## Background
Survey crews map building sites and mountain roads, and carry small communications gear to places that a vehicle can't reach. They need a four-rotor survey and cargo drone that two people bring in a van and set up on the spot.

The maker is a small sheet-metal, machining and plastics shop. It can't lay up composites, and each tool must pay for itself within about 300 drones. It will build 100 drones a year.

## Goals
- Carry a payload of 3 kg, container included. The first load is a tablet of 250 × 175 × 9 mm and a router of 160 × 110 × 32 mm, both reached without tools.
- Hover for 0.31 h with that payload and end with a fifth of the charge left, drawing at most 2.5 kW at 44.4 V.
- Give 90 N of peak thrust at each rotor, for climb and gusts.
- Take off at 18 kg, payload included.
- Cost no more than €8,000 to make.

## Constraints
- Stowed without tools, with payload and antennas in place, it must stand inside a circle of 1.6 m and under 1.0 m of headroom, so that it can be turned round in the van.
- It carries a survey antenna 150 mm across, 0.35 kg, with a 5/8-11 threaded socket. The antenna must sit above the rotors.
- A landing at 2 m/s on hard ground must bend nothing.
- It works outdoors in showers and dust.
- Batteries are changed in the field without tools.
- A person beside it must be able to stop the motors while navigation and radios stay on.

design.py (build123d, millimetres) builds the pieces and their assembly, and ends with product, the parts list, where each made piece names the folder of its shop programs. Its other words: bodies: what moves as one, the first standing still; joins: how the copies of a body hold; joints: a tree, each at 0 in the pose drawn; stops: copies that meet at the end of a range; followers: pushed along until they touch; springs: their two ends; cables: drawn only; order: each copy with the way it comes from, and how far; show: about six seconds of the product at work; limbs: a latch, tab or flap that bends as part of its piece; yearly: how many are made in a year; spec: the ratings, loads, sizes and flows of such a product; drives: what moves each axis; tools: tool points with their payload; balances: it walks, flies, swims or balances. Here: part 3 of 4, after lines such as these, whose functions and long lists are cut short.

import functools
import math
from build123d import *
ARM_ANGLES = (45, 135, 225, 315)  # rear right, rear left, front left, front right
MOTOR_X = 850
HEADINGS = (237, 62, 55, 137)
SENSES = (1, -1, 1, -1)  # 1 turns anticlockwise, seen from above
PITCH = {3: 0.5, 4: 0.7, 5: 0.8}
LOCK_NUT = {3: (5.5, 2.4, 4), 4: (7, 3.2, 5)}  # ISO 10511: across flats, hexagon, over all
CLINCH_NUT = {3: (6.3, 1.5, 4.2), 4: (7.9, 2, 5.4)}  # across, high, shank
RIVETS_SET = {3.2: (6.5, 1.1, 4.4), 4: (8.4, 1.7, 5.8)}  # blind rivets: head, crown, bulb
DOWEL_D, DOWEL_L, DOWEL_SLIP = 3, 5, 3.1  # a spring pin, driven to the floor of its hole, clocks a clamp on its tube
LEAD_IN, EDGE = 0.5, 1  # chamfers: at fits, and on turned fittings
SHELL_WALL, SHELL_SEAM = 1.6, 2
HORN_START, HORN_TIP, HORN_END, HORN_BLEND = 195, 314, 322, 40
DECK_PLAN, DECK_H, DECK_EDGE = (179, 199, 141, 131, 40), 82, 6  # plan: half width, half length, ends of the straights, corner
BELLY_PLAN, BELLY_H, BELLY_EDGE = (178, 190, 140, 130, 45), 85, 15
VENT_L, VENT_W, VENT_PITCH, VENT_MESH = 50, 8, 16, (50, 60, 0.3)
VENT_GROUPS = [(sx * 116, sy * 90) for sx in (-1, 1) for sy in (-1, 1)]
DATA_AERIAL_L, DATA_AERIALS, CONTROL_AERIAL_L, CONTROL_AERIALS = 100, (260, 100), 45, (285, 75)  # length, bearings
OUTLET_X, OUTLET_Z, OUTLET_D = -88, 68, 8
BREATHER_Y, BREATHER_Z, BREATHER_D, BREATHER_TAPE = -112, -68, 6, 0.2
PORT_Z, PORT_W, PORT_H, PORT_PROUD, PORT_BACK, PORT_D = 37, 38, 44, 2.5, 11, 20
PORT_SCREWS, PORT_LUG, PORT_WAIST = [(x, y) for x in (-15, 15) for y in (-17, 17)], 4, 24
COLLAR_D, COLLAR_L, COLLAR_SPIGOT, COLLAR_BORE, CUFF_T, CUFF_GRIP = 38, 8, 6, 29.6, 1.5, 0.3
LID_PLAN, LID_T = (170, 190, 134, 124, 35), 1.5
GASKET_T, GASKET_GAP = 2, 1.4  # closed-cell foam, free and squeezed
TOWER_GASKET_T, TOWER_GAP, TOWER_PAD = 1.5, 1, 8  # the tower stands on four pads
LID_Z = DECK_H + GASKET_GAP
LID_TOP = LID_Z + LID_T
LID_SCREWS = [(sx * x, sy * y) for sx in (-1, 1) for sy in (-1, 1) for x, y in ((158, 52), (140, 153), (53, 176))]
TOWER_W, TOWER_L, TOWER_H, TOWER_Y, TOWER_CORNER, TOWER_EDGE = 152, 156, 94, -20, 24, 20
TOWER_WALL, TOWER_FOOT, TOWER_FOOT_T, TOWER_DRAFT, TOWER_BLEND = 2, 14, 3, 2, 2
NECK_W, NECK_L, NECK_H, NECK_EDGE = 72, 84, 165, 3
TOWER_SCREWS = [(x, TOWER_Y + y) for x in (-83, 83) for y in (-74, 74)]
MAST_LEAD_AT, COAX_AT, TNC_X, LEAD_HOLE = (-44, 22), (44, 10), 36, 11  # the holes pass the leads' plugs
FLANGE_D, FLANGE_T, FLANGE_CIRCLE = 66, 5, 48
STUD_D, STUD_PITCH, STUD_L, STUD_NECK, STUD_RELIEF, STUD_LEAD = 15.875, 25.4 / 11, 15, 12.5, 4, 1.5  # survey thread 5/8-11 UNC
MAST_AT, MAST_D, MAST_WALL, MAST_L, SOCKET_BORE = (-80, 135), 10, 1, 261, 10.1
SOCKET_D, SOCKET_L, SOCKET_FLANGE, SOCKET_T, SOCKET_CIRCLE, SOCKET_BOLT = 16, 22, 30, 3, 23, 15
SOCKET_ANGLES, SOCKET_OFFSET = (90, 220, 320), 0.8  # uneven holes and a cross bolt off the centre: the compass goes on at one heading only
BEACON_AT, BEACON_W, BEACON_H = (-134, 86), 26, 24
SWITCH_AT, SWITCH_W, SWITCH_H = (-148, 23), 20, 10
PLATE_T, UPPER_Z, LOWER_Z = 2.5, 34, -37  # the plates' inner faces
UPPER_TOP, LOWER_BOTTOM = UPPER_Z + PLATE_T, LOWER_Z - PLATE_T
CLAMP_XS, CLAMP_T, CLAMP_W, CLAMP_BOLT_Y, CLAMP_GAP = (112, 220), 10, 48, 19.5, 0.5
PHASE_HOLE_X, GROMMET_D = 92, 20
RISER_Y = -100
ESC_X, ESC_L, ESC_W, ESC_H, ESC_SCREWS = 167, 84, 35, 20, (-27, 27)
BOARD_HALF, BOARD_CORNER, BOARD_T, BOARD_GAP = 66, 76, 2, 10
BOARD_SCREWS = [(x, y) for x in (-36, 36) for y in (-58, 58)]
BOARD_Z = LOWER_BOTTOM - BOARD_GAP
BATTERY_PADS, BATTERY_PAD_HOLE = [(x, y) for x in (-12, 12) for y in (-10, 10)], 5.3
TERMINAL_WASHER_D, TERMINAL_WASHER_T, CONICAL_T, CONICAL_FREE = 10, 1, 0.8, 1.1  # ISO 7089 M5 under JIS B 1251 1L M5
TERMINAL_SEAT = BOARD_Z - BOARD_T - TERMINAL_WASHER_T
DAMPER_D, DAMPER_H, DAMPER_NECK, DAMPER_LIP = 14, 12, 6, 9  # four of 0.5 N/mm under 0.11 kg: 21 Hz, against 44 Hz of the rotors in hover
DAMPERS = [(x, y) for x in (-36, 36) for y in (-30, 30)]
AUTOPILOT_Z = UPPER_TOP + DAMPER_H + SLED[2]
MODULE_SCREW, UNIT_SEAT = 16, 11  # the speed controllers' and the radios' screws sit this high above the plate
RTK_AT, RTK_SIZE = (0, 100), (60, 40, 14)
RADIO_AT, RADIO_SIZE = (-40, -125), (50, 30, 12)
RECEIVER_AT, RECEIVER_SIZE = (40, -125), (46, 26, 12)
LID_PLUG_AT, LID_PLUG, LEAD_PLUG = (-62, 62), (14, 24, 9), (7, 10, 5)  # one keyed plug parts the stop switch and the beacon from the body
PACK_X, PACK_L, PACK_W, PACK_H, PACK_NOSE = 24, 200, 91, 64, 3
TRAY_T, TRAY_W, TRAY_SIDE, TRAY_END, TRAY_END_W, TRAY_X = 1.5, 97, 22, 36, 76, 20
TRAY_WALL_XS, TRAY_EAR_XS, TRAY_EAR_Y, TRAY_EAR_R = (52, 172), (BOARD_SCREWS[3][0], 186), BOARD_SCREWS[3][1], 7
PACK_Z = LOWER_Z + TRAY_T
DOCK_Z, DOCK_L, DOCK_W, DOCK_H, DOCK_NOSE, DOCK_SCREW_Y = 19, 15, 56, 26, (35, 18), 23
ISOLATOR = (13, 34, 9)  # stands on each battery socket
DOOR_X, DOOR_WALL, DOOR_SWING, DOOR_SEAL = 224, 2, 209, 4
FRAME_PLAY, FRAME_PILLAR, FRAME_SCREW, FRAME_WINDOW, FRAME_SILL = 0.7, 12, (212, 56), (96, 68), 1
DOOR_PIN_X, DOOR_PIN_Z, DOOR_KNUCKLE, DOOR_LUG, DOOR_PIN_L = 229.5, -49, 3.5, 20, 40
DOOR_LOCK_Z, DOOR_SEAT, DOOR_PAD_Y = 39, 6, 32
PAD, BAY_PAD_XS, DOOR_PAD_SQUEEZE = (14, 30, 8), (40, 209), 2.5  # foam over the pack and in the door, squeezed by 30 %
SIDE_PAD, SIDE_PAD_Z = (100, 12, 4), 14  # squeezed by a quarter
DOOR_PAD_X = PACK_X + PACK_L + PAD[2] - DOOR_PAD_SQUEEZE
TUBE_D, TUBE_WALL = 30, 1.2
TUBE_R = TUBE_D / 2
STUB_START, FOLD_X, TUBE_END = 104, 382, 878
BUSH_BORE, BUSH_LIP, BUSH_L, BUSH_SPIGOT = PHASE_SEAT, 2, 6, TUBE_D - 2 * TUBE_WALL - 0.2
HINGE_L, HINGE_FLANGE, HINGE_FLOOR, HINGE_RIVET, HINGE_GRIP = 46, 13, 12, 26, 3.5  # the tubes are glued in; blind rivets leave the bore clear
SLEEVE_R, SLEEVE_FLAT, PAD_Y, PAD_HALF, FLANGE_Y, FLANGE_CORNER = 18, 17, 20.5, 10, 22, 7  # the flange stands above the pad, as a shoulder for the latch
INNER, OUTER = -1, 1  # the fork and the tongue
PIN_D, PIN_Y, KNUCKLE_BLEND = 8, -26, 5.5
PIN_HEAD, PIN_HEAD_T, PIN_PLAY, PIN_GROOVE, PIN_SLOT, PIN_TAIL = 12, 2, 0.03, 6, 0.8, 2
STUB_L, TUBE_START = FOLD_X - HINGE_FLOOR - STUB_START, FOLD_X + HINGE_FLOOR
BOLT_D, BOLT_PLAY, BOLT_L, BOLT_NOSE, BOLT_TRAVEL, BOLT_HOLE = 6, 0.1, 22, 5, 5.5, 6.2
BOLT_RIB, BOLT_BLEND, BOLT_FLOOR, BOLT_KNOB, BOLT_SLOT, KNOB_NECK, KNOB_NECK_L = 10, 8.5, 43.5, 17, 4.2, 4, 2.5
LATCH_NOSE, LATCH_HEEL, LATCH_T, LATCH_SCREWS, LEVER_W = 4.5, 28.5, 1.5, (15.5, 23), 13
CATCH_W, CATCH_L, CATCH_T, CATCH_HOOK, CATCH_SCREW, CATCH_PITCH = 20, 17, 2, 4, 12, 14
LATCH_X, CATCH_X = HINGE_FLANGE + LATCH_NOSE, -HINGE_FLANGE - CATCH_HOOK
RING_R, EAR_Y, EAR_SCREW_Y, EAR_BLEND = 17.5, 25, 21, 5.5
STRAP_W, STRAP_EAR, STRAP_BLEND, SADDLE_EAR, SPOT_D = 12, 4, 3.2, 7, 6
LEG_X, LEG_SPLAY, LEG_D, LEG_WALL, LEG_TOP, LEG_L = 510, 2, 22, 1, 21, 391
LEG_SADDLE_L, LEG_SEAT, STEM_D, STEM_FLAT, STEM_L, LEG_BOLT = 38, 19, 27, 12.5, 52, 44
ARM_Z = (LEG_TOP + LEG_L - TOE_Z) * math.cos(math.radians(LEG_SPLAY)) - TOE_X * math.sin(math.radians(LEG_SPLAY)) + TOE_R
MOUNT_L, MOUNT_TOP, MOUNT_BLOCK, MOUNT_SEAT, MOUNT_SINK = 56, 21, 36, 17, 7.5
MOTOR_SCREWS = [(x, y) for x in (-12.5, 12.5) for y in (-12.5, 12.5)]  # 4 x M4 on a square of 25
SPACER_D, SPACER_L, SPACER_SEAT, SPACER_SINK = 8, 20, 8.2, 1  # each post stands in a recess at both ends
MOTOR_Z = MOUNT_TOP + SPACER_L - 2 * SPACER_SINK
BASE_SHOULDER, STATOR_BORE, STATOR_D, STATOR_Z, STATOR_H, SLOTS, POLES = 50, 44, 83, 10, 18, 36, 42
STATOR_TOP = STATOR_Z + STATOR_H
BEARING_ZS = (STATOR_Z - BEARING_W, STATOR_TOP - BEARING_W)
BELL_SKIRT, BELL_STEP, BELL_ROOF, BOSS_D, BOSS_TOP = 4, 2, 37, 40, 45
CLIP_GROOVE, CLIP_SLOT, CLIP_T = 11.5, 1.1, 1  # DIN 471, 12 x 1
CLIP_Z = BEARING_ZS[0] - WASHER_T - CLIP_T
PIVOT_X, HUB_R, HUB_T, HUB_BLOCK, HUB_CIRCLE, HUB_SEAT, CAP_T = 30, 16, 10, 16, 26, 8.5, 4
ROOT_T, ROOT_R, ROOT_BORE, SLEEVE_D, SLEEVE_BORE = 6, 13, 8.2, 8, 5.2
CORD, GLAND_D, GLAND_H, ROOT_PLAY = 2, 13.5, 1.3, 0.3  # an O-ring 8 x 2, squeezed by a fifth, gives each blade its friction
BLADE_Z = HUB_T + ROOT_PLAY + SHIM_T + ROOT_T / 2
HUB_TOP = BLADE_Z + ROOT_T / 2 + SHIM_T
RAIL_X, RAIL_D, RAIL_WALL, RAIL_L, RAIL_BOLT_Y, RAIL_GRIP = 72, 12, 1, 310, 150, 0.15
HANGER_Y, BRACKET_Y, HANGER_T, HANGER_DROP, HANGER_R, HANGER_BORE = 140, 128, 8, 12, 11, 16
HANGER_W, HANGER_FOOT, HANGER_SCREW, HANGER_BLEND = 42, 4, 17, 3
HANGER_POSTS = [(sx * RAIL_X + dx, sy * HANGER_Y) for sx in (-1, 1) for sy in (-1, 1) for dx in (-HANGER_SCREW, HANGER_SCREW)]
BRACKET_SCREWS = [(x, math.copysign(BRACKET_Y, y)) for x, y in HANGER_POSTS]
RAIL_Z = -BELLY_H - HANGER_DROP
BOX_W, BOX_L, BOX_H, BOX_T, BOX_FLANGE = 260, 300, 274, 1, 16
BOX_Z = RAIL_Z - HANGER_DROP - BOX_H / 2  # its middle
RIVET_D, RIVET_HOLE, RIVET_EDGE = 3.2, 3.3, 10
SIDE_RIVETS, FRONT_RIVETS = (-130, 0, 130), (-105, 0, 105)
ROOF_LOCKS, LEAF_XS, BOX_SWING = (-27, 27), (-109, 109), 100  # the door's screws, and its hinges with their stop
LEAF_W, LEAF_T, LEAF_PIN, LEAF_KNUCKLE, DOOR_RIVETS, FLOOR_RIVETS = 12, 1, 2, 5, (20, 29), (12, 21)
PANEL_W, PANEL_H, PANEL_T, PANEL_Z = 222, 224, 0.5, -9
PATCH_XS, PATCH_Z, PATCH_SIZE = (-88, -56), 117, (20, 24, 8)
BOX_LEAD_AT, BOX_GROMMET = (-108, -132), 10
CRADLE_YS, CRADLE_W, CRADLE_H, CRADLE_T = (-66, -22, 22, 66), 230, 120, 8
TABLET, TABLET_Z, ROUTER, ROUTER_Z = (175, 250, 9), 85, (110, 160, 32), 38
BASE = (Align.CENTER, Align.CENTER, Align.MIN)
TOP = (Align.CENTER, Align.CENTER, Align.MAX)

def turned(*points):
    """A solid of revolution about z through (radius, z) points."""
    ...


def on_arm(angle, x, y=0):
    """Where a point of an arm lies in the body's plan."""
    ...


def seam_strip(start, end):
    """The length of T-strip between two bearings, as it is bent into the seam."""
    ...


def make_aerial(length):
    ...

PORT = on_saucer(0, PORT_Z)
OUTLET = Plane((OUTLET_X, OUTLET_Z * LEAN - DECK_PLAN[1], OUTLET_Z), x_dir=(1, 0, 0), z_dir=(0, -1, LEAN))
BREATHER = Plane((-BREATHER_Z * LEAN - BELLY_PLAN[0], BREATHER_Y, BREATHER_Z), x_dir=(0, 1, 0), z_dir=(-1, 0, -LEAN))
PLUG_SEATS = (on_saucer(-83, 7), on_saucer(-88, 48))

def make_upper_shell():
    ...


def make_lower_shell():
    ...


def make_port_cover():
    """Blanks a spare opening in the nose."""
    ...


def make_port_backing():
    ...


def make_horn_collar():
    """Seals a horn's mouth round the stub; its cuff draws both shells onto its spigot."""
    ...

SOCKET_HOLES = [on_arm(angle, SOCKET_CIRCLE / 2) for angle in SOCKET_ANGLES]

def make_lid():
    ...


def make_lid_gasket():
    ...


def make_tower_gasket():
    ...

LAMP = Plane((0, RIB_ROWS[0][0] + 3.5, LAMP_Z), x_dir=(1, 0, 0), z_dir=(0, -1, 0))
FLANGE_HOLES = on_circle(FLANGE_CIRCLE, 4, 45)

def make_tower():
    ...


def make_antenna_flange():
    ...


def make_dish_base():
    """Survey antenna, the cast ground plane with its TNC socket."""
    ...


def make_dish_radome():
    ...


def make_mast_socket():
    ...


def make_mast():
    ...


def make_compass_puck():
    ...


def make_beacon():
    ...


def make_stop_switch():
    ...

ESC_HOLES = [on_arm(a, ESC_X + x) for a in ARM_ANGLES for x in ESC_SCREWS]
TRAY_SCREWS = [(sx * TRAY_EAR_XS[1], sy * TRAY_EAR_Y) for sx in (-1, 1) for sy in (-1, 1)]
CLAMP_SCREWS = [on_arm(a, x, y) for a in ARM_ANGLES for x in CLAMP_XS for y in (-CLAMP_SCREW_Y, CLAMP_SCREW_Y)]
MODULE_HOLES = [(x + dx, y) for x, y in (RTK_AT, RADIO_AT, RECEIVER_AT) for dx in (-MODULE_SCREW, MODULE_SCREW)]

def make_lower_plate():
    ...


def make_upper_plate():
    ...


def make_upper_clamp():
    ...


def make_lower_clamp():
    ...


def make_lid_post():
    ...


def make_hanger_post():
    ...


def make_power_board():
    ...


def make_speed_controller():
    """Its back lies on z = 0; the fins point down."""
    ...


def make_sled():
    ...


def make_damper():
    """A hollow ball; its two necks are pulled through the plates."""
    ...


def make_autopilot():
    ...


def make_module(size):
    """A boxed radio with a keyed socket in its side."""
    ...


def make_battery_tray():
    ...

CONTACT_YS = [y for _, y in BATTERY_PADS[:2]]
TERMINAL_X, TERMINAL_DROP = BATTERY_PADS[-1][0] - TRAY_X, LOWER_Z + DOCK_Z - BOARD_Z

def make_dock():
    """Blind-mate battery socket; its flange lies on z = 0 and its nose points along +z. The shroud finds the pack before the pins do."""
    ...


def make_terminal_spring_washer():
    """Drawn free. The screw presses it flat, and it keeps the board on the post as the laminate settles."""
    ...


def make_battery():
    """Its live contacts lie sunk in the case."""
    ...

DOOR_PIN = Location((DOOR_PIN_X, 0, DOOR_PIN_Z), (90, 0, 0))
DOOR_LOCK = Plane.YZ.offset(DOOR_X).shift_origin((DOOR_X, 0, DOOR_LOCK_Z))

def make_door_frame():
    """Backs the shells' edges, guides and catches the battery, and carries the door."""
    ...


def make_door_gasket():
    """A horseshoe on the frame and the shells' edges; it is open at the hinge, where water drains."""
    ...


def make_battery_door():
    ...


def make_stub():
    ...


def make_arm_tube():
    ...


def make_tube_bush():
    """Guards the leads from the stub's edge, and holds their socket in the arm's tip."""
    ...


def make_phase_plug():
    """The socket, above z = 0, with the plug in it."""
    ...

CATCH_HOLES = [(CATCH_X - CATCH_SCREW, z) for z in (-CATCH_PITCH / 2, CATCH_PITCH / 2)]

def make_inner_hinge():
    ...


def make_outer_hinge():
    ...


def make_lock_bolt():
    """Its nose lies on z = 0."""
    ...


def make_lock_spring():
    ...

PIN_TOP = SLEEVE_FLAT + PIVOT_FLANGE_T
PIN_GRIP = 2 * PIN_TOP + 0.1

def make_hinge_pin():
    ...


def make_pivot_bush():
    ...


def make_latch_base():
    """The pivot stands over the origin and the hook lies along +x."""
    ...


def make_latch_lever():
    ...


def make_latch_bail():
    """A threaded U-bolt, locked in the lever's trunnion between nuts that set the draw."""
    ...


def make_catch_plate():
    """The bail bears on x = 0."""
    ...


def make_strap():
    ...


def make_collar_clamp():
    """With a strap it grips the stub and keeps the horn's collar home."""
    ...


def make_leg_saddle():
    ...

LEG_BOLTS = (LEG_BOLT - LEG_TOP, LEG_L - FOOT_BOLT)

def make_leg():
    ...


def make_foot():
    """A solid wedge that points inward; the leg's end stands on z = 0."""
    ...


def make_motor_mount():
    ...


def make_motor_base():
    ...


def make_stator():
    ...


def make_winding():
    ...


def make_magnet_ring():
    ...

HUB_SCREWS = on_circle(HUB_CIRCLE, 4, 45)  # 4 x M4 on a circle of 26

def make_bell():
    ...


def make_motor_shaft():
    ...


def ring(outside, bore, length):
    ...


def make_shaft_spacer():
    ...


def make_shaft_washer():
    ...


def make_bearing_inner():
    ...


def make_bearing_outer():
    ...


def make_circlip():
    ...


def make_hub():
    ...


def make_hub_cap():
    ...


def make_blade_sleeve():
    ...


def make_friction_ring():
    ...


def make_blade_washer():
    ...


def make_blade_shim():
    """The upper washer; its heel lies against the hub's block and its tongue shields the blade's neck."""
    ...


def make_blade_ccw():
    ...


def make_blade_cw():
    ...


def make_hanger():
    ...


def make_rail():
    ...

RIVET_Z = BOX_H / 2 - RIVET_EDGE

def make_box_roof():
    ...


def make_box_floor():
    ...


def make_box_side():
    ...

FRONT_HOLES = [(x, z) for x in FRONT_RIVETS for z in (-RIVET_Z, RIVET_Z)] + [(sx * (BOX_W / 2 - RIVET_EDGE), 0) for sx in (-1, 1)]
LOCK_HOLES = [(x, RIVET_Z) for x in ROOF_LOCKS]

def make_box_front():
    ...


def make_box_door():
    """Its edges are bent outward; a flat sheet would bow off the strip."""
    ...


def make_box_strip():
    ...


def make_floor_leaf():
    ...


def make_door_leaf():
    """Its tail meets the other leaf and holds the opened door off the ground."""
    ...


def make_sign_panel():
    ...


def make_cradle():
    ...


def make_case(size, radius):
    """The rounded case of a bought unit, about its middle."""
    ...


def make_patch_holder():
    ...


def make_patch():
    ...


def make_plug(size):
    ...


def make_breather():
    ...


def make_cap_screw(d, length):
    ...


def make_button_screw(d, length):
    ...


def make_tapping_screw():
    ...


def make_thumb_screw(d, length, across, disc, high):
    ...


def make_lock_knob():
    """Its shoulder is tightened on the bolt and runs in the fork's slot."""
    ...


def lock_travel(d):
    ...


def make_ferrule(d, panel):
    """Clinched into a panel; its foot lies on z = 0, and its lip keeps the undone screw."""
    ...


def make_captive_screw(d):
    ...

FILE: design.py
@functools.cache
def make_lock_nut(d):
    flats, hexagon, high = LOCK_NUT[d]
    with BuildPart() as nut:
        with BuildSketch():
            RegularPolygon(flats / 2, 6, major_radius=False)
        extrude(amount=hexagon)
        with Locations((0, 0, hexagon)):
            Cone(0.47 * flats, 0.4 * flats, high - hexagon, align=BASE)
        Hole(d / 2)
    return nut.part


@functools.cache
def make_clinch_nut(d):
    across, high, shank = CLINCH_NUT[d]
    return turned((d / 2, -0.9), (shank / 2, -0.9), (shank / 2, 0), (across / 2, 0), (across / 2, high), (d / 2, high))


@functools.cache
def make_insert(d, length):
    return turned((d / 2, -length), (d / 2 + 0.5, -length), (d / 2 + 0.5, 0), (d / 2, 0))


def make_door_pin():
    r = DOWEL_D / 2
    return turned((0, 0), (r - 0.3, 0), (r, 0.3), (r, DOOR_PIN_L - 0.3), (r - 0.3, DOOR_PIN_L), (0, DOOR_PIN_L))


def make_spring_pin():
    r, wall = DOWEL_D / 2, DOWEL_D / 5
    with BuildPart() as pin:
        add(turned((r - wall, 0), (r - wall / 2, 0), (r, LEAD_IN), (r, DOWEL_L - LEAD_IN), (r - wall / 2, DOWEL_L), (r - wall, DOWEL_L)))
        Box(0.3, DOWEL_D, DOWEL_L, align=(Align.CENTER, Align.MIN, Align.MIN), mode=Mode.SUBTRACT)
    return pin.part


def make_e_clip():
    with BuildPart() as clip:
        with BuildSketch():
            Circle(PIN_GROOVE)
            Circle(PIN_GROOVE / 2, mode=Mode.SUBTRACT)
            Rectangle(PIN_GROOVE + 1, 5.2, align=(Align.MIN, Align.CENTER), mode=Mode.SUBTRACT)
            with PolarLocations(PIN_GROOVE / 2, 2, 100, 320):
                Circle(1.2, mode=Mode.SUBTRACT)
        extrude(amount=0.7)
    return clip.part


@functools.cache
def make_blind_rivet(d, grip):
    """As set: the mandrel has swollen its blind end."""
    (head, crown, bulb), shank = RIVETS_SET[d], d / 2
    return turned((0, -grip - d), (shank, -grip - d), (bulb / 2, -grip - 1.2), (bulb / 2, -grip), (shank, -grip), (shank, 0), (head / 2, 0),
                  (head / 2, 0.4), (shank, crown), (1, crown), (1, 0.4), (0, 0.4))


def make_rail_bush():
    """Its flange fills half the gap between a hanger and a bracket; the hanger squeezes it onto the rail."""
    bore, seat, lip = RAIL_D / 2 - RAIL_GRIP, HANGER_BORE / 2 + RAIL_GRIP, HANGER_T / 2 + (HANGER_Y - BRACKET_Y - HANGER_T) / 2
    return turned((bore, -HANGER_T / 2), (seat, -HANGER_T / 2), (seat, HANGER_T / 2), (HANGER_R - 1, HANGER_T / 2), (HANGER_R - 1, lip), (bore, lip))


def make_grommet(hole, bore, panel, across):
    """The panel's outer face lies on z = 0."""
    lip = 2 if hole > 8 else 1.5
    with BuildPart() as grommet:
        with Locations((0, 0, lip / 2), (0, 0, -panel - lip / 2)):
            Cylinder(across / 2, lip)
        fillet(grommet.edges().filter_by(GeomType.CIRCLE), 0.4 * lip)
        Cylinder(hole / 2, panel, align=TOP)
        Hole(bore / 2)
    return grommet.part


def make_pad(size):
    """Its adhesive back lies on z = 0."""
    with BuildPart() as pad:
        Box(*size, align=TOP)
    return pad.part


def make_lamp():
    with BuildPart() as lamp:
        Cylinder(2.5, 8.6, align=BASE)
        fillet(lamp.edges().group_by(Axis.Z)[-1], 2.4)
        Cylinder(2.9, 1, align=BASE)
        Box(3, 0.5, 4, align=TOP)
    return lamp.part


# ---------------------------------------------------------------- where everything stands
def each(frames, *places):
    return [frame * place for frame in frames for place in places]


def spots(points, z, turn=Rot()):
    return [Pos(x, y, z) * turn for x, y in points]


OVER, ALONG_X = Rot(180, 0, 0), Plane.YZ.location  # upside down; z turned to +x
BODY = Pos(0, 0, ARM_Z)
ARMS = [BODY * Rot(0, 0, angle) for angle in ARM_ANGLES]
SIDES = [BODY, BODY * Rot(0, 0, 180)]
BAYS = each(SIDES, Pos(0, 0, LOWER_Z))
DOCKS = each(BAYS, Pos(TRAY_X, 0, DOCK_Z) * ALONG_X)
ISOLATORS = [BODY * Pos(side * (TRAY_X - DOCK_L / 2), 0, LOWER_Z + DOCK_Z + DOCK_H / 2) for side in (1, -1)]
LOCKS = each(SIDES, DOOR_LOCK.location)
CLAMPS = each(ARMS, *[Pos(x, 0, 0) for x in CLAMP_XS])
CLAMP_BOLTS = [(0, -CLAMP_BOLT_Y), (0, CLAMP_BOLT_Y)]
PILLARS = [(FRAME_SCREW[0], y) for y in (-FRAME_SCREW[1], FRAME_SCREW[1])]
DOWEL = Pos(0, 0, TUBE_R - TUBE_WALL)
RTK, RADIO, RECEIVER = BODY * Pos(*RTK_AT, UPPER_TOP) * Rot(0, 0, 180), BODY * Pos(*RADIO_AT, UPPER_TOP), BODY * Pos(*RECEIVER_AT, UPPER_TOP)

LID = BODY * Pos(0, 0, LID_TOP)
TOWER = LID * Pos(0, 0, TOWER_GAP)
NECK = TOWER * Pos(0, 0, NECK_H)
DISH = NECK * Pos(0, 0, FLANGE_T)
MAST = LID * Pos(*MAST_AT)
PUCK = MAST * Pos(0, 0, MAST_L + 2 * SOCKET_T)
SOCKETS = [MAST, PUCK * Rot(0, 180, 0)]
MAST_CROSSES = [Pos(*(socket * Pos(0, SOCKET_OFFSET, SOCKET_BOLT)).position) * ALONG_X for socket in SOCKETS]

FOLDS = each(ARMS, Pos(FOLD_X, 0, 0))
KNUCKLES = each(FOLDS, Pos(0, PIN_Y, 0))
INWARD = Rot(0, -90, 0)  # z turned to -x
BOLTS = each(KNUCKLES, Pos(-BOLT_NOSE, 0, 0) * INWARD)
LATCHES = each(FOLDS, Plane((LATCH_X, PAD_Y, 0), x_dir=(-1, 0, 0), z_dir=(0, 1, 0)).location)
CATCHES = each(LATCHES, Pos(LATCH_X - CATCH_X, 0, 0))
SADDLE, MOUNT = Pos(LEG_X, 0, 0) * OVER, Pos(MOTOR_X, 0, 0)
STRAPS = each(ARMS, *[seat * Pos(side * (length - STRAP_W) / 2, 0, 0) * OVER for seat, length in ((SADDLE, LEG_SADDLE_L), (MOUNT, MOUNT_L)) for side in (-1, 1)])
COLLAR_CLAMPS = each(ARMS, Pos(HORN_TIP + COLLAR_L + STRAP_W / 2, 0, 0))
LEGS = each(ARMS, Pos(LEG_X, 0, 0) * Rot(0, -LEG_SPLAY, 0) * Pos(0, 0, -LEG_TOP))
LEG_HOLES = each(LEGS, *[Pos(0, 0, -z) * ALONG_X for z in LEG_BOLTS])
MOUNTS = each(ARMS, MOUNT)
MOTORS = each(MOUNTS, Pos(0, 0, MOTOR_Z))
ROTORS = [Pos(motor.position) * Rot(0, 0, heading) for motor, heading in zip(MOTORS, HEADINGS)]
HUBS = each(ROTORS, Pos(0, 0, BOSS_TOP))
ROOTS = each(HUBS, Pos(PIVOT_X, 0, 0), Rot(0, 0, 180) * Pos(PIVOT_X, 0, 0))
BLADES = {sense: [root * Pos(0, 0, BLADE_Z) for k, root in enumerate(ROOTS) if SENSES[k // 2] == sense] for sense in (1, -1)}

HANGERS = [BODY * Pos(x, sy * HANGER_Y, -BELLY_H) * Rot(0, 0, 90 + 90 * sy) * Rot(-90, 0, 0) for x in (-RAIL_X, RAIL_X) for sy in (-1, 1)]
BRACKETS = [BODY * Pos(x, sy * BRACKET_Y, RAIL_Z - HANGER_DROP) * Rot(0, 0, 90 + 90 * sy) * Rot(90, 0, 0) for x in (-RAIL_X, RAIL_X) for sy in (-1, 1)]
RAILS = [BODY * Pos(x, -RAIL_L / 2, RAIL_Z) * Rot(0, 0, 90) * Rot(90, 0, 0) for x in (-RAIL_X, RAIL_X)]
RAIL_HOLES = [BODY * Pos(sx * RAIL_X, sy * RAIL_BOLT_Y, RAIL_Z) * Rot(0, 90 * sx, 0) for sx in (-1, 1) for sy in (-1, 1)]
BOX = BODY * Pos(0, 0, BOX_Z)
BOX_ROOF, BOX_FLOOR = BOX * Pos(0, 0, BOX_H / 2), BOX * Pos(0, 0, -BOX_H / 2)
BOX_FRONT, BOX_RIGHT, BOX_REAR, BOX_LEFT = [BOX * Rot(0, 0, 90 * k) * Pos(0, -half, 0) * Rot(90, 0, 0) for k, half in enumerate((BOX_L / 2, BOX_W / 2) * 2)]  # outer faces
BOX_SIDES = [BOX * Plane((side * BOX_W / 2, 0, 0), x_dir=(0, 0, side), z_dir=(-side, 0, 0)).location for side in (1, -1)]
BOX_DOOR = BOX_REAR * Pos(0, 0, GASKET_GAP)  # the door stands out on its strip; its ferrules' feet set the squeeze
FLOOR_LEAVES, DOOR_LEAVES = each([BOX_FLOOR], *[Pos(x, BOX_L / 2 + GASKET_GAP) * OVER for x in LEAF_XS]), each([BOX_DOOR], *[Pos(-x, -BOX_H / 2) for x in LEAF_XS])
BOX_LOCKS = each([BOX_REAR], *spots(LOCK_HOLES, -BOX_T))
RIVETS = (each([BOX_RIGHT, BOX_LEFT], *spots([(x, z) for x in SIDE_RIVETS for z in (-RIVET_Z, RIVET_Z)], 0)) + each([BOX_FRONT], *spots(FRONT_HOLES, 0))
          + each(FLOOR_LEAVES, *[Pos(0, y, LEAF_T) for y in FLOOR_RIVETS]) + each(DOOR_LEAVES, *[Pos(0, y, LEAF_T) for y in DOOR_RIVETS]))
PATCHES = each([BOX_FRONT], *[Pos(x, PATCH_Z) for x in PATCH_XS])
SHELF = BOX_FLOOR * Pos(0, 0, BOX_T)

if __name__ == "__main__":
    cap, button = make_cap_screw, make_button_screw

    def copies(piece, frames, *places):
        return [place * piece for place in each(frames, *places or [Pos()])]

    assembly = Compound(children=[
        BODY * Pos(0, 0, LOWER_BOTTOM) * make_lower_plate(),  # Lower plate-1
        BODY * Pos(0, 0, UPPER_Z) * make_upper_plate(),  # Upper plate-1
        *copies(make_lower_clamp(), CLAMPS, OVER),  # Lower clamp
        *copies(make_upper_clamp(), CLAMPS),  # Upper clamp
        *copies(button(4, 10), CLAMPS, *spots(CLAMP_BOLTS, LOWER_BOTTOM, OVER)),  # Clamp foot screw
        *copies(cap(4, 45), CLAMPS, *spots(CLAMP_BOLTS, UPPER_TOP)),  # Clamp bolt
        *copies(button(3, 8), [BODY], *spots(CLAMP_SCREWS, UPPER_TOP)),  # Clamp screw
        *copies(make_spring_pin(), ARMS, Pos(CLAMP_XS[0], 0, 0) * OVER * DOWEL, SADDLE * DOWEL, MOUNT * DOWEL),  # Dowel
        *copies(make_lid_post(), [BODY], *spots(LID_SCREWS, UPPER_TOP)),  # Lid post
        *copies(make_hanger_post(), [BODY], *spots(HANGER_POSTS, LOWER_BOTTOM, OVER)),  # Hanger post
        *copies(button(3, 8), [BODY], *spots(LID_SCREWS, UPPER_Z, OVER), *spots(HANGER_POSTS, LOWER_Z)),  # Post screw
        *copies(make_grommet(GROMMET_D, 15, PLATE_T, 24), [BODY], *spots([on_arm(a, PHASE_HOLE_X) for a in ARM_ANGLES] + [(0, RISER_Y)], LOWER_Z), Pos(0, RISER_Y, UPPER_TOP)),  # Plate grommet
        *copies(make_speed_controller(), ARMS, Pos(ESC_X, 0, LOWER_BOTTOM)),  # Speed controller
        *copies(make_clinch_nut(3), [BODY], *spots(ESC_HOLES, LOWER_Z)),  # Controller nut
        *copies(cap(3, 16), [BODY], *spots(ESC_HOLES, LOWER_BOTTOM - UNIT_SEAT, OVER)),  # Controller screw
        BODY * Pos(0, 0, BOARD_Z) * OVER * make_power_board(),  # Power board-1
        *copies(ring(6, 3, BOARD_GAP), [BODY], *spots(BOARD_SCREWS, BOARD_Z)),  # Board spacer
        *copies(button(3, 6), [BODY], *spots(BOARD_SCREWS, BOARD_Z - BOARD_T, OVER)),  # Board screw
        *copies(ring(TERMINAL_WASHER_D, BATTERY_PAD_HOLE, TERMINAL_WASHER_T), [BODY], *spots(BATTERY_PADS, BOARD_Z - BOARD_T, OVER)),  # Terminal washer
        *copies(make_terminal_spring_washer(), [BODY], *spots(BATTERY_PADS, TERMINAL_SEAT, OVER)),  # Terminal spring washer
        *copies(button(5, 12), [BODY], *spots(BATTERY_PADS, TERMINAL_SEAT - CONICAL_T, OVER)),  # Terminal screw
        *copies(make_damper(), [BODY], *spots(DAMPERS, UPPER_TOP)),  # Damper
        BODY * Pos(0, 0, UPPER_TOP + DAMPER_H) * make_sled(),  # Sled-1
        BODY * Pos(0, 0, AUTOPILOT_Z) * make_autopilot(),  # Autopilot-1
        RTK * make_module(RTK_SIZE),  # Survey receiver-1
        RADIO * make_module(RADIO_SIZE),  # Data radio-1
        RECEIVER * make_module(RECEIVER_SIZE),  # Control receiver-1
        *copies(make_clinch_nut(3), [BODY], *spots(MODULE_HOLES, UPPER_Z, OVER)),  # Module nut
        *copies(cap(3, 16), [BODY], *spots(MODULE_HOLES, UPPER_TOP + UNIT_SEAT)),  # Module screw
        BODY * Pos(*LID_PLUG_AT, UPPER_TOP) * make_plug(LID_PLUG),  # Lid plug-1
        *copies(make_battery_tray(), BAYS),  # Battery tray
        *copies(button(3, 8), [BODY], *spots(BOARD_SCREWS, PACK_Z)),  # Tray screw
        *copies(button(3, 10), [BODY], *spots(TRAY_SCREWS, PACK_Z)),  # Tray bolt
        *copies(make_lock_nut(3), [BODY], *spots(TRAY_SCREWS, LOWER_BOTTOM, OVER)),  # Tray nut
        *copies(make_dock(), DOCKS),  # Battery socket
        *copies(make_plug(ISOLATOR), ISOLATORS),  # Data isolator
        *copies(button(3, 6), DOCKS, Pos(-DOCK_SCREW_Y, 0, TRAY_T), Pos(DOCK_SCREW_Y, 0, TRAY_T)),  # Socket screw
        *copies(make_battery(), BAYS, Pos(PACK_X, 0, TRAY_T)),  # Battery
        *copies(make_door_frame(), SIDES),  # Door frame
        *copies(make_insert(3, 5), SIDES, *spots(PILLARS, LOWER_Z, OVER), *spots(PILLARS, UPPER_Z)),  # Frame insert
        *copies(button(3, 8), SIDES, *spots(PILLARS, LOWER_BOTTOM, OVER), *spots(PILLARS, UPPER_TOP)),  # Frame screw
        *copies(make_insert(4, 6), LOCKS),  # Lock insert
        *copies(make_battery_door(), SIDES),  # Battery door
        *copies(make_door_gasket(), SIDES, Pos(DOOR_X, 0, 0) * ALONG_X),  # Door gasket
        *copies(make_door_pin(), SIDES, DOOR_PIN * Pos(0, 0, -DOOR_PIN_L / 2)),  # Door pin

        *copies(make_pad(PAD), SIDES, *[Pos(DOOR_PAD_X, y, 0) * ALONG_X for y in (-DOOR_PAD_Y, DOOR_PAD_Y)]),  # Door pad
        *copies(make_pad(PAD), SIDES, *[Pos(x, 0, UPPER_Z) for x in BAY_PAD_XS]),  # Bay pad
        *copies(make_pad(SIDE_PAD), BAYS, *[Pos(sum(TRAY_WALL_XS) / 2, side * TRAY_W / 2, SIDE_PAD_Z) * Rot(-side * 90, 0, 0) for side in (-1, 1)]),  # Side pad
        *copies(make_ferrule(4, DOOR_SEAT), LOCKS),  # Door ferrule
        *copies(make_captive_screw(4), LOCKS),  # Door screw
        BODY * make_upper_shell(),  # Upper shell-1
        BODY * OVER * make_lower_shell(),  # Lower shell-1
        *copies(seam_strip(*ARM_ANGLES[:2]), SIDES),  # Long seam strip
        *copies(seam_strip(0, ARM_ANGLES[0]), SIDES, Pos(), OVER),  # Short seam strip
        *copies(make_pad(VENT_MESH), [BODY], *spots(VENT_GROUPS, SHELL_WALL - BELLY_H, OVER)),  # Vent mesh
        *copies(make_aerial(DATA_AERIAL_L), [BODY], *[Rot(0, 0, bearing) for bearing in DATA_AERIALS]),  # Data aerial
        *copies(make_aerial(CONTROL_AERIAL_L), [BODY], *[Rot(0, 0, bearing) for bearing in CONTROL_AERIALS]),  # Control aerial
        *copies(make_horn_collar(), ARMS, Pos(HORN_TIP, 0, 0) * ALONG_X),  # Horn collar
        *copies(make_collar_clamp(), COLLAR_CLAMPS, OVER),  # Collar clamp
        BODY * PORT.location * make_port_cover(),  # Port cover-1
        BODY * PORT.location * make_port_backing(),  # Port backing-1
        *copies(make_tapping_screw(), [BODY * PORT.location], *spots(PORT_SCREWS, PORT_PROUD)),  # Port screw
        BODY * OUTLET.location * make_grommet(OUTLET_D, 5, SHELL_WALL, 12),  # Outlet grommet-1
        *copies(make_plug(LEAD_PLUG), [BODY], *[seat.location for seat in PLUG_SEATS]),  # Lead plug
        BODY * BREATHER.offset(BREATHER_TAPE).location * make_breather(),  # Breather-1
        BODY * Pos(0, 0, DECK_H) * make_lid_gasket(),  # Lid gasket-1
        BODY * Pos(0, 0, LID_Z) * make_lid(),  # Lid-1
        *copies(button(3, 8), [LID], *spots(LID_SCREWS, 0)),  # Lid screw
        LID * make_tower_gasket(),  # Tower gasket-1
        TOWER * make_tower(),  # Tower-1
        *copies(make_grommet(LEAD_HOLE, 3, TOWER_WALL, 15), [TOWER], *spots([MAST_LEAD_AT, COAX_AT], TOWER_H)),  # Tower grommet
        *copies(make_clinch_nut(4), [LID], *spots(TOWER_SCREWS, -LID_T, OVER)),  # Tower nut
        *copies(make_thumb_screw(4, 8, 14, 5, 10), [TOWER], *spots(TOWER_SCREWS, TOWER_FOOT_T)),  # Tower screw
        TOWER * LAMP.location * make_lamp(),  # Status lamp-1
        *copies(make_insert(3, 5), [NECK], *spots(FLANGE_HOLES, 0)),  # Neck insert
        NECK * make_antenna_flange(),  # Antenna flange-1
        *copies(cap(3, 10), [DISH], *spots(FLANGE_HOLES, 0)),  # Flange screw
        DISH * make_dish_base(),  # Survey antenna-1
        DISH * make_dish_radome(),  # Radome-1
        *copies(make_mast_socket(), SOCKETS),  # Mast socket
        *copies(make_clinch_nut(3), [MAST], *spots(SOCKET_HOLES, -LID_T, OVER)),  # Mast nut
        *copies(button(3, 8), SOCKETS, *spots(SOCKET_HOLES, SOCKET_T)),  # Mast screw
        *copies(cap(3, 22), MAST_CROSSES, Pos(0, 0, SOCKET_D / 2)),  # Mast bolt
        *copies(make_lock_nut(3), MAST_CROSSES, Pos(0, 0, -SOCKET_D / 2) * OVER),  # Mast lock nut
        MAST * Pos(0, 0, SOCKET_T) * INWARD * make_mast(),  # Mast-1
        PUCK * make_compass_puck(),  # Compass-1
        LID * Pos(*BEACON_AT) * make_beacon(),  # Beacon-1
        LID * Pos(*SWITCH_AT) * make_stop_switch(),  # Stop switch-1
        *copies(make_stub(), ARMS, Pos(STUB_START, 0, 0)),  # Stub
        *copies(make_arm_tube(), ARMS, Pos(TUBE_START, 0, 0)),  # Arm tube
        *copies(make_tube_bush(), ARMS, Pos(STUB_START, 0, 0) * INWARD, Pos(TUBE_END, 0, 0) * ALONG_X),  # Tube bush
        *copies(make_phase_plug(), ARMS, Pos(FOLD_X, 0, 0) * ALONG_X, Pos(TUBE_END + BUSH_LIP, 0, 0) * INWARD),  # Phase plug
        *copies(make_inner_hinge(), FOLDS),  # Inner hinge
        *copies(make_outer_hinge(), FOLDS),  # Outer hinge
        *copies(make_pivot_bush(), KNUCKLES, Pos(0, 0, SLEEVE_FLAT), Pos(0, 0, -SLEEVE_FLAT) * OVER),  # Pivot bush
        *copies(make_hinge_pin(), KNUCKLES, Pos(0, 0, PIN_TOP)),  # Hinge pin
        *copies(make_e_clip(), KNUCKLES, Pos(0, 0, PIN_TOP - PIN_GRIP - PIN_SLOT) * Rot(0, 0, 90)),  # Pin clip
        *copies(make_blind_rivet(4, HINGE_GRIP), FOLDS, *[Pos(side * HINGE_RIVET, 0, 0) * turn * Pos(0, 0, SLEEVE_FLAT) for side in (INNER, OUTER) for turn in (Rot(), OVER)]),  # Hinge rivet
        *copies(make_lock_bolt(), BOLTS),  # Lock bolt
        *copies(make_lock_spring(), BOLTS, Pos(0, 0, BOLT_L)),  # Lock spring
        *copies(make_lock_knob(), BOLTS, Pos(0, (BOLT_PLAY - BOLT_D) / 2, BOLT_KNOB) * Rot(90, 0, 0)),  # Lock knob
        *copies(make_latch_base(), LATCHES),  # Latch base
        *copies(make_latch_lever(), LATCHES),  # Latch lever
        *copies(make_latch_bail(), LATCHES),  # Latch bail
        *copies(button(3, 6), LATCHES, *[Pos(-x, 0, LATCH_T) for x in LATCH_SCREWS]),  # Latch screw
        *copies(make_catch_plate(), CATCHES),  # Catch plate
        *copies(button(3, 8), CATCHES, *[Pos(CATCH_SCREW, y, CATCH_T) for _, y in CATCH_HOLES]),  # Catch screw
        *copies(make_leg_saddle(), ARMS, SADDLE),  # Leg saddle
        *copies(make_strap(), STRAPS + COLLAR_CLAMPS),  # Strap
        *copies(cap(3, 10), STRAPS + COLLAR_CLAMPS, Pos(0, -EAR_SCREW_Y, STRAP_EAR), Pos(0, EAR_SCREW_Y, STRAP_EAR)),  # Strap screw
        *copies(make_leg(), LEGS, Rot(0, 90, 0)),  # Leg
        *copies(make_foot(), LEGS, Pos(0, 0, -LEG_L)),  # Foot
        *copies(cap(3, 30), LEG_HOLES, Pos(0, 0, STEM_FLAT)),  # Leg bolt
        *copies(make_lock_nut(3), LEG_HOLES, Pos(0, 0, -STEM_FLAT) * OVER),  # Leg nut
        *copies(make_motor_mount(), MOUNTS),  # Motor mount
        *copies(ring(SPACER_D, 4.3, SPACER_L), MOUNTS, *spots(MOTOR_SCREWS, MOUNT_TOP - SPACER_SINK)),  # Motor spacer
        *copies(cap(4, 30), MOUNTS, *spots(MOTOR_SCREWS, MOUNT_SEAT, OVER)),  # Motor screw
        *copies(make_motor_base(), MOTORS),  # Motor base
        *copies(make_stator(), MOTORS, Pos(0, 0, STATOR_Z)),  # Stator
        *copies(make_winding(), MOTORS, Pos(0, 0, STATOR_Z)),  # Winding
        *copies(make_bearing_outer(), MOTORS, *[Pos(0, 0, z) for z in BEARING_ZS]),  # Bearing outer ring
        *copies(make_bearing_inner(), MOTORS, *[Pos(0, 0, z) for z in BEARING_ZS]),  # Bearing inner ring
        *copies(make_bell(), ROTORS),  # Bell
        *copies(make_magnet_ring(), ROTORS, Pos(0, 0, STATOR_Z)),  # Magnet rotor
        *copies(make_motor_shaft(), ROTORS),  # Motor shaft
        *copies(make_shaft_spacer(), ROTORS, Pos(0, 0, STATOR_TOP)),  # Shaft spacer
        *copies(make_shaft_washer(), ROTORS, Pos(0, 0, CLIP_Z + CLIP_T)),  # Shaft washer
        *copies(make_circlip(), ROTORS, Pos(0, 0, CLIP_Z)),  # Circlip
        *copies(make_hub(), HUBS),  # Hub
        *copies(cap(4, 16), HUBS, *spots(HUB_SCREWS, HUB_SEAT)),  # Hub screw
        *copies(make_blade_sleeve(), ROOTS, Pos(0, 0, HUB_T - GLAND_H)),  # Blade sleeve
        *copies(make_friction_ring(), ROOTS, Pos(0, 0, HUB_T + (ROOT_PLAY - GLAND_H) / 2)),  # Friction ring
        *copies(make_blade_washer(), ROOTS, Pos(0, 0, HUB_T + ROOT_PLAY)),  # Blade washer
        *copies(make_blade_ccw(), BLADES[1]),  # Blade CCW
        *copies(make_blade_cw(), BLADES[-1]),  # Blade CW
        *copies(make_blade_shim(), ROOTS, Pos(0, 0, BLADE_Z + ROOT_T / 2)),  # Blade shim
        *copies(make_hub_cap(), HUBS, Pos(0, 0, HUB_TOP)),  # Hub cap
        *copies(button(5, 20), ROOTS, Pos(0, 0, HUB_TOP + CAP_T)),  # Blade bolt
        *copies(make_hanger(), HANGERS + BRACKETS),  # Hanger
        *copies(make_rail_bush(), HANGERS + BRACKETS, Pos(0, HANGER_DROP, 0)),  # Rail bush
        *copies(cap(3, 10), [BODY], *spots(HANGER_POSTS, -BELLY_H - HANGER_FOOT, OVER)),  # Hanger screw
        *copies(make_rail(), RAILS),  # Rail
        *copies(cap(3, 18), RAIL_HOLES, Pos(0, 0, RAIL_D / 2)),  # Rail bolt
        *copies(make_lock_nut(3), RAIL_HOLES, Pos(0, 0, -RAIL_D / 2) * OVER),  # Rail nut
        BOX_ROOF * Rot(0, 180, 0) * make_box_roof(),  # Box roof-1
        BOX_FLOOR * make_box_floor(),  # Box floor-1
        *copies(make_box_side(), BOX_SIDES),  # Box side
        BOX_FRONT * Pos(0, 0, -BOX_T) * make_box_front(),  # Box front-1
        BOX_REAR * Pos(0, 0, -BOX_T) * make_box_strip(),  # Box strip-1
        BOX_DOOR * Pos(0, 0, -BOX_T) * make_box_door(),  # Box door-1
        *copies(make_floor_leaf(), FLOOR_LEAVES),  # Floor leaf
        *copies(make_door_leaf(), DOOR_LEAVES),  # Door leaf
        *copies(make_blind_rivet(RIVET_D, 2 * BOX_T), RIVETS),  # Rivet
        *copies(make_clinch_nut(3), [BOX_ROOF], *spots(BRACKET_SCREWS, -BOX_T, OVER)),  # Roof nut
        *copies(cap(3, 8), [BOX_ROOF], *spots(BRACKET_SCREWS, HANGER_FOOT)),  # Roof screw
        *copies(make_clinch_nut(3), [BOX_REAR], *spots(LOCK_HOLES, -2 * BOX_T, OVER)),  # Box nut
        *copies(make_ferrule(3, BOX_T + GASKET_GAP), BOX_LOCKS),  # Box ferrule
        *copies(make_captive_screw(3), BOX_LOCKS),  # Box screw
        *copies(make_sign_panel(), [BOX_FRONT, BOX_RIGHT, BOX_LEFT], Pos(0, PANEL_Z)),  # Sign panel
        *copies(make_patch_holder(), PATCHES),  # Patch antenna
        *copies(make_patch(), PATCHES),  # Patch
        BOX_ROOF * Pos(*BOX_LEAD_AT) * make_grommet(BOX_GROMMET, 7, BOX_T, 14),  # Box grommet-1
        *copies(make_cradle(), [SHELF], *[Pos(0, y, 0) * Rot(90, 0, 0) for y in CRADLE_YS]),  # Cradle
        SHELF * Pos(0, 0, TABLET_Z) * make_case(TABLET, 3),  # Tablet-1
        SHELF * Pos(0, 0, ROUTER_Z) * make_case(ROUTER, 3),  # Router-1
    ])


# ---------------------------------------------------------------- the product
UP, DOWN = [0, 0, 1], [0, 0, -1]


def point(frame, x=0, y=0, z=0):
    return [round(v, 3) for v in (frame * Pos(x, y, z)).position]


def way(frame, x=0, y=0, z=0):
    return [round(b - a, 5) for a, b in zip(frame.position, (frame * Pos(x, y, z)).position)]


def named(name, count, k=0):
    """The k-th lot of count copies of a piece."""
    return [f"{name}-{k * count + i + 1}" for i in range(count)]


def lot(k, counts):
    return [copy for name, count in counts.items() for copy in named(name, count, k)]


def thread(male, d, start, end, pitch=None):
    return {"male": male, "d": d, "pitch": pitch or PITCH[d], "from": list(start), "to": list(end)}


def tapped(d, points, start, end):
    return [thread(False, d, (x, y, start), (x, y, end)) for x, y in points]


def made(folder, material, finish, **more):
    return {"folder": folder, "material": material, "finish": finish, **more}


def bought(name, material, finish, grams, **more):
    return {"bought": name, "material": material, "finish": finish, "grams": grams, **more}


def blackened(size):
    return {"bought": size, "finish": "blackened steel"}


AL, AL_HARD, AL_SHEET = "aluminium 6061-T6", "aluminium 7075-T6", "aluminium 5052-H32"
BLACK, CARBON, PAINT = "#141517 anodised aluminium", "#2b2c30 anodised aluminium", "black paint"
GLOSS, MATT, WHITE = "#0c0d10 plastic", "black plastic", "white plastic"
LATCH = "adjustable toggle latch, M4 U-bolt with lock nuts, zinc steel, 1600 N"
BEARING = "deep-groove ball bearing 6901-2RS, 12 x 24 x 6, sealed on both sides"
DOOR_SCREW, BOX_SCREW = (f"spring-loaded captive panel screw M{d}, knurled knob, press-in ferrule, stainless" for d in (4, 3))
BOX_HINGE = "stop hinge 100 degrees, strap leaves 12 wide, stainless"
MOTOR = "frameless outrunner motor 8318, 36 slots, 42 poles, 100 rpm/V, 48 V, 25 A rated, 42 A peak, 2.2 N m"
SURVEY_ANTENNA, PATCH_ANTENNA = "multi-band survey antenna 150, 5/8-11 mount, TNC, 5 V", "patch antenna 20 x 24, adhesive, with lead"

PIECES = {
    "Lower plate": made("lower_plate", AL_HARD, BLACK),
    "Upper plate": made("upper_plate", AL_HARD, BLACK),
    "Lower clamp": made("lower_clamp", AL_HARD, BLACK),
    "Upper clamp": made("upper_clamp", AL_HARD, BLACK),
    "Lid post": made("lid_post", AL, "aluminium"),
    "Hanger post": made("hanger_post", AL, "aluminium"),
    "Sled": made("sled", AL, BLACK),
    "Power board": made("power_board", "FR4", "green plastic"),
    "Battery tray": made("battery_tray", AL_SHEET, "aluminium"),
    "Door frame": made("door_frame", "PA12", MATT),
    "Battery door": made("battery_door", "PA12", GLOSS),
    "Upper shell": made("upper_shell", "ASA", GLOSS),
    "Lower shell": made("lower_shell", "ASA", GLOSS),
    "Horn collar": made("horn_collar", "rubber EPDM", "black rubber"),
    "Collar clamp": made("collar_clamp", AL, BLACK),
    "Port cover": made("port_cover", "PA12", MATT),
    "Port backing": made("port_backing", "PA12", MATT),
    "Lid gasket": made("lid_gasket", "foam", "black foam"),
    "Tower gasket": made("tower_gasket", "foam", "black foam"),
    "Door gasket": made("door_gasket", "foam", "black foam"),
    "Lid": made("lid", AL_HARD, "#55585e anodised aluminium"),
    "Tower": made("tower", "ASA", "#1c1d21 plastic"),
    "Antenna flange": made("antenna_flange", AL, BLACK, threads=[thread(True, STUD_D, (0, 0, FLANGE_T + STUD_L), (0, 0, FLANGE_T + STUD_RELIEF), STUD_PITCH)]),
    "Mast socket": made("mast_socket", AL, BLACK),
    "Mast": made("mast", AL_HARD, CARBON),
    "Stub": made("stub", AL_HARD, CARBON),
    "Arm tube": made("arm_tube", AL_HARD, CARBON),
    "Tube bush": made("tube_bush", "ABS", MATT),
    "Inner hinge": made("inner_hinge", AL_HARD, BLACK),
    "Outer hinge": made("outer_hinge", AL_HARD, BLACK),
    "Hinge pin": made("hinge_pin", "stainless steel 420", "stainless steel"),
    "Lock bolt": made("lock_bolt", "stainless steel 420", "stainless steel"),
    "Lock spring": made("lock_spring", "stainless steel 304", "stainless steel"),
    "Leg saddle": made("leg_saddle", AL, BLACK),
    "Strap": made("strap", AL, BLACK),
    "Leg": made("leg", AL, CARBON),
    "Foot": made("foot", "PA12", MATT),
    "Motor mount": made("motor_mount", AL, BLACK),
    "Motor base": made("motor_base", AL, BLACK),
    "Bell": made("bell", AL, BLACK),
    "Motor shaft": made("motor_shaft", "stainless steel 420", "stainless steel"),
    "Shaft spacer": made("shaft_spacer", "stainless steel 303", "stainless steel"),
    "Shaft washer": made("shaft_washer", "stainless steel 304", "stainless steel"),
    "Hub": made("hub", AL_HARD, BLACK),
    "Hub cap": made("hub_cap", AL, BLACK),
    "Blade sleeve": made("blade_sleeve", "stainless steel 303", "stainless steel"),
    "Blade washer": made("blade_washer", "acetal (POM)", MATT),
    "Blade shim": made("blade_shim", "acetal (POM)", MATT),
    "Blade CCW": made("blade_ccw", "PA6-GF30", "#b9babf plastic"),
    "Blade CW": made("blade_cw", "PA6-GF30", "#b9babf plastic"),
    "Hanger": made("hanger", AL, BLACK),
    "Rail": made("rail", AL, CARBON),
    "Box roof": made("box_roof", AL_SHEET, PAINT),
    "Box floor": made("box_floor", AL_SHEET, PAINT),
    "Box side": made("box_side", AL_SHEET, PAINT),
    "Box front": made("box_front", AL_SHEET, PAINT),
    "Box door": made("box_door", AL_SHEET, "white paint"),
    "Sign panel": made("sign_panel", "ABS", WHITE),
    "Cradle": made("cradle", "foam", "dark grey foam"),
    "Stator": bought(MOTOR, "electrical steel M270-35A", "steel", 215),
    "Winding": bought(MOTOR, "copper", "copper", 115),
    "Magnet rotor": bought(MOTOR, "steel", "steel", 150),
    "Speed controller": bought("brushless speed controller 80 A, 6 to 14 cells, opto input, XT60 and 4 mm plugs", "aluminium", BLACK, 110),
    "Battery": bought("lithium polymer pack 6S 22.2 V 22 Ah 25C in a hard case, for two in series, with 200 A fuse, protection, thermistor, galvanically isolated CAN port, and sunk blind-mate contacts for power and data", "PC", "dark grey plastic", 2550),
    "Battery socket": bought("blind-mate battery socket, shrouded floating insert, 2 poles 200 A anti-spark, 4 data pins, M5 terminal posts", "PA6", "yellow plastic", 55,
                             threads=tapped(3, [(-DOCK_SCREW_Y, 0), (DOCK_SCREW_Y, 0)], 0, -7) + [thread(False, 5, (y, -TERMINAL_DROP, TERMINAL_X), (y, 10 - TERMINAL_DROP, TERMINAL_X)) for y in CONTACT_YS]),
    "Data isolator": bought("isolating CAN repeater 13 x 34 x 9, with isolated 5 V supply, adhesive", "ABS", MATT, 6),
    "Terminal washer": {"bought": "ISO7089 M5"},
    "Terminal spring washer": bought("conical spring washer JIS B 1251 1L M5, 5.3 x 10 x 0.8, free height 1.1", "spring steel", "blackened spring steel", 0.35, flexible=True),
    "Autopilot": bought("flight controller 5 V 3 W, two inertial sensors and barometer", "ABS", "orange plastic", 75),
    "Survey receiver": bought("RTK satellite receiver 5 V 1 W", "aluminium", "aluminium", 45),
    "Data radio": bought("data radio 920 MHz, 5 V 1 W, two aerial sockets for diversity", "ABS", "blue plastic", 25),
    "Control receiver": bought("control receiver 2.4 GHz, 5 V 0.5 W, two aerial sockets for diversity, switch output that holds on signal loss", "ABS", MATT, 15),
    "Data aerial": bought("adhesive film dipole 920 MHz, 100 x 15, with coax lead", "PET", MATT, 1),
    "Control aerial": bought("adhesive film dipole 2.4 GHz, 45 x 15, with coax lead", "PET", MATT, 0.5),
    "Damper": bought("hollow silicone damping ball 14 x 12, pull-through necks for 6 mm holes, 0.5 N/mm", "silicone", "blue rubber", 1, flexible=True),
    "Survey antenna": bought(SURVEY_ANTENNA, "aluminium", "#23252b paint", 290, threads=[thread(False, STUD_D, (0, 0, 0), (0, 0, STUD_L + 4), STUD_PITCH)]),
    "Radome": bought(SURVEY_ANTENNA, "ASA", WHITE, 60),
    "Compass": bought("satellite receiver with compass, puck 74, 5 V 0.5 W", "ABS", MATT, 48, threads=tapped(3, SOCKET_HOLES, 0, 7)),
    "Beacon": bought("LED strobe 12 V 2 W, adhesive base", "PC", "#d8dade plastic", 14),
    "Stop switch": bought("sealed latching stop switch with two break contacts, 24 V 1 A, adhesive base", "PA6", MATT, 6),
    "Status lamp": {"bought": "LED 5", "finish": "orange plastic"},
    "Lead plug": bought("keyed line plug and socket 3 A, on an adhesive clip", "PA6", "orange plastic", 1.5),
    "Lid plug": bought("sealed keyed line plug and socket, 6 poles 3 A, on an adhesive clip", "PA6", MATT, 5),
    "Phase plug": bought("keyed latching round plug and socket, 3 poles 60 A, 16 across", "PA6", MATT, 9),
    **{name: bought("adhesive EPDM sponge T-strip 9 x 3, cut to length", "foam", "black foam", grams, flexible=True) for name, grams in (("Long seam strip", 4), ("Short seam strip", 1.5))},
    "Vent mesh": bought("adhesive water-repellent filter mesh 50 x 60", "PET", MATT, 0.4),
    "Breather": bought("breather vent for a 6 mm hole, adhesive flange", "PA6", MATT, 1),
    "Patch antenna": bought(PATCH_ANTENNA, "ABS", MATT, 8),
    "Patch": bought(PATCH_ANTENNA, "ceramic", WHITE, 3),
    "Tablet": bought("tablet computer 10 inch, 12 V 10 W", "aluminium", "dark grey paint", 470),
    "Router": bought("mobile radio router 12 V 6 W", "aluminium", "aluminium", 350),
    "Latch base": bought(LATCH, "zinc steel", "blackened steel", 8),
    "Latch lever": bought(LATCH, "zinc steel", "blackened steel", 10),
    "Latch bail": bought(LATCH, "zinc steel", "blackened steel", 24),
    "Catch plate": bought("catch plate for a toggle latch with M4 U-bolt, 20 wide, zinc steel, 1600 N", "zinc steel", "blackened steel", 10),
    "Pivot bush": bought("flanged composite bush 8 x 10 x 7.5, flange 15", "steel", "tin-plated steel", 2.33),
    "Lock knob": bought("knurled shoulder screw M3 x 5 with thread lock, shoulder 4 x 2.5, head 12 x 7", "stainless steel 303", "blackened steel", 6.5, threads=[thread(True, 3, (0, 0, 0), (0, 0, -5))]),
    "Bearing outer ring": {"bought": BEARING, "material": "steel", "finish": "polished steel"},
    "Bearing inner ring": {"bought": BEARING, "material": "steel", "finish": "polished steel"},
    "Circlip": bought("shaft circlip DIN 471 12 x 1, groove 11.5 x 1.1", "spring steel", "blackened spring steel", 0.5),
    "Pin clip": {"bought": "DIN6799 6"},
    "Plate grommet": bought("rubber grommet for a 20 mm hole, 20 x 15, 2.5 mm panel", "rubber", "black rubber", 1.9, flexible=True),
    "Outlet grommet": bought("rubber grommet for an 8 mm hole, 8 x 5, 1.5 mm panel", "rubber", "black rubber", 0.5, flexible=True),
    "Tower grommet": bought("split rubber grommet for an 11 mm hole, 11 x 3, 2 mm panel", "rubber", "black rubber", 1, flexible=True),
    "Box grommet": bought("rubber grommet for a 10 mm hole, 10 x 7, 1 mm panel", "rubber", "black rubber", 0.65, flexible=True),
    "Rail bush": bought("flanged rubber isolating bush 12 x 16 x 10", "rubber", "black rubber", 1.3),
    "Door pad": bought("adhesive firm closed-cell foam pad 14 x 30 x 8", "foam", "black foam", 0.7),
    "Bay pad": bought("adhesive closed-cell foam pad 14 x 30 x 8, with a sliding film", "foam", "black foam", 0.6),
    "Side pad": bought("adhesive closed-cell foam pad 100 x 12 x 4, with a sliding film", "foam", "black foam", 0.8),
    "Box strip": bought("adhesive soft closed-cell foam strip 4 x 2, cut to length", "foam", "black foam", 1.2, flexible=True),
    "Friction ring": {"bought": "ORING 8x2"},
    "Board spacer": bought("aluminium round spacer M3 x 10, threaded, outside 6", "aluminium", "plain aluminium", 0.61, threads=tapped(3, [(0, 0)], 0, BOARD_GAP)),
    "Motor spacer": bought("aluminium round spacer M4 x 20, plain, outside 8", "aluminium", BLACK, 1.93),
    "Door screw": bought(DOOR_SCREW, "stainless steel 303", "blackened steel", 7, threads=[thread(True, 4, (0, 0, 0), (0, 0, 1 - lock_travel(4)))]),
    "Door ferrule": bought(DOOR_SCREW, "stainless steel 303", "blackened steel", 2.2),
    "Box screw": bought(BOX_SCREW, "stainless steel 303", "stainless steel", 3.4, threads=[thread(True, 3, (0, 0, 0), (0, 0, 1 - lock_travel(3)))]),
    "Box ferrule": bought(BOX_SCREW, "stainless steel 303", "stainless steel", 2),
    "Floor leaf": bought(BOX_HINGE, "stainless steel 304", "stainless steel", 3.3),
    "Door leaf": bought(BOX_HINGE, "stainless steel 304", "stainless steel", 4),
    "Tower screw": bought("knurled thumb screw M4 x 8 with collar and nylon patch, head 14 x 10", AL, BLACK, 2.9, threads=[thread(True, 4, (0, 0, 0), (0, 0, -8))]),
    "Dowel": bought("slotted spring pin ISO 8752 3 x 5", "spring steel", "blackened spring steel", 0.15),
    "Hinge rivet": bought("blind rivet 4 x 8, dome, steel, grip 2.5 to 4.5", "zinc steel", "blackened steel", 1.1, set=True),
    "Rivet": bought("blind rivet 3.2 x 5, dome, black aluminium, grip 1 to 2.5", "aluminium", BLACK, 0.3, set=True),
    "Port screw": {"bought": "TAPPING 2.9x13"},
    **{name: blackened(f"{size} with thread lock") for size, names in {
        "ISO7380 M3x6": ("Board screw", "Socket screw", "Latch screw"),
        "ISO7380 M3x8": ("Post screw", "Lid screw", "Tray screw", "Frame screw", "Clamp screw", "Catch screw"),
        "ISO7380 M4x10": ("Clamp foot screw",), "ISO7380 M5x12": ("Terminal screw",), "ISO7380 M5x20": ("Blade bolt",),
        "ISO4762 M3x8": ("Roof screw",), "ISO4762 M3x10": ("Strap screw", "Hanger screw"), "ISO4762 M3x16": ("Controller screw",),
        "ISO4762 M4x16": ("Hub screw",), "ISO4762 M4x30": ("Motor screw",), "ISO4762 M4x45": ("Clamp bolt",),
    }.items() for name in names},
    # Screws in or through ABS and ASA are bought with a dry polyamide patch, DIN 267-28, and go in with no liquid
    "Module screw": blackened("ISO4762 M3x16 with nylon patch"),
    "Flange screw": blackened("ISO4762 M3x10 with nylon patch"),
    **{name: blackened(size) for size, names in {
        "ISO7380 M3x10": ("Tray bolt",), "ISO4762 M3x18": ("Rail bolt",), "ISO4762 M3x30": ("Leg bolt",), "ISO10511 M3": ("Tray nut", "Leg nut", "Rail nut"),
    }.items() for name in names},
    **{name: {"bought": f"{size} stainless{lock}", "finish": "stainless steel"}  # nothing magnetic near the compass
       for name, size, lock in (("Mast screw", "ISO7380 M3x8", " with nylon patch"), ("Mast bolt", "ISO4762 M3x22", ""), ("Mast lock nut", "ISO10511 M3", ""))},
    **{name: {"bought": size} for size, names in {
        "ISO2338 3x40": ("Door pin",), "INSERT M3x5": ("Frame insert", "Neck insert"), "INSERT M4x6": ("Lock insert",), "CLINCH M3": ("Roof nut", "Box nut"),
    }.items() for name in names},
    **{name: bought(f"self-clinching nut M{d}, hardened stainless", "stainless steel", "stainless steel", grams, threads=tapped(d, [(0, 0)], CLINCH_NUT[d][1], -0.9))
       for name, d, grams in (("Mast nut", 3, 0.3), ("Controller nut", 3, 0.3), ("Module nut", 3, 0.3), ("Tower nut", 4, 0.7))},
}

bodies, joins, joints, stops, followers, drives, springs, limbs = {"frame": []}, [], [], [], [], [], [], []


def join(how, firsts, seconds):
    """Joins copies in pairs; a single second copy takes all the first."""
    joins.extend([a, b, how] for a, b in zip(firsts, seconds * len(firsts) if len(seconds) == 1 else seconds))


def put(names, side, travel=60, **more):
    return {"put": [names] if isinstance(names, str) else names, "from": side, "travel": travel, **more}


def group(name, first, *steps):
    return {"group": name, "steps": [{"put": [first]}, *steps]}


def against(direction):
    return [-v for v in direction]


def blade_copies(k):
    return named("Blade CCW" if SENSES[k] > 0 else "Blade CW", 2, k // 2)
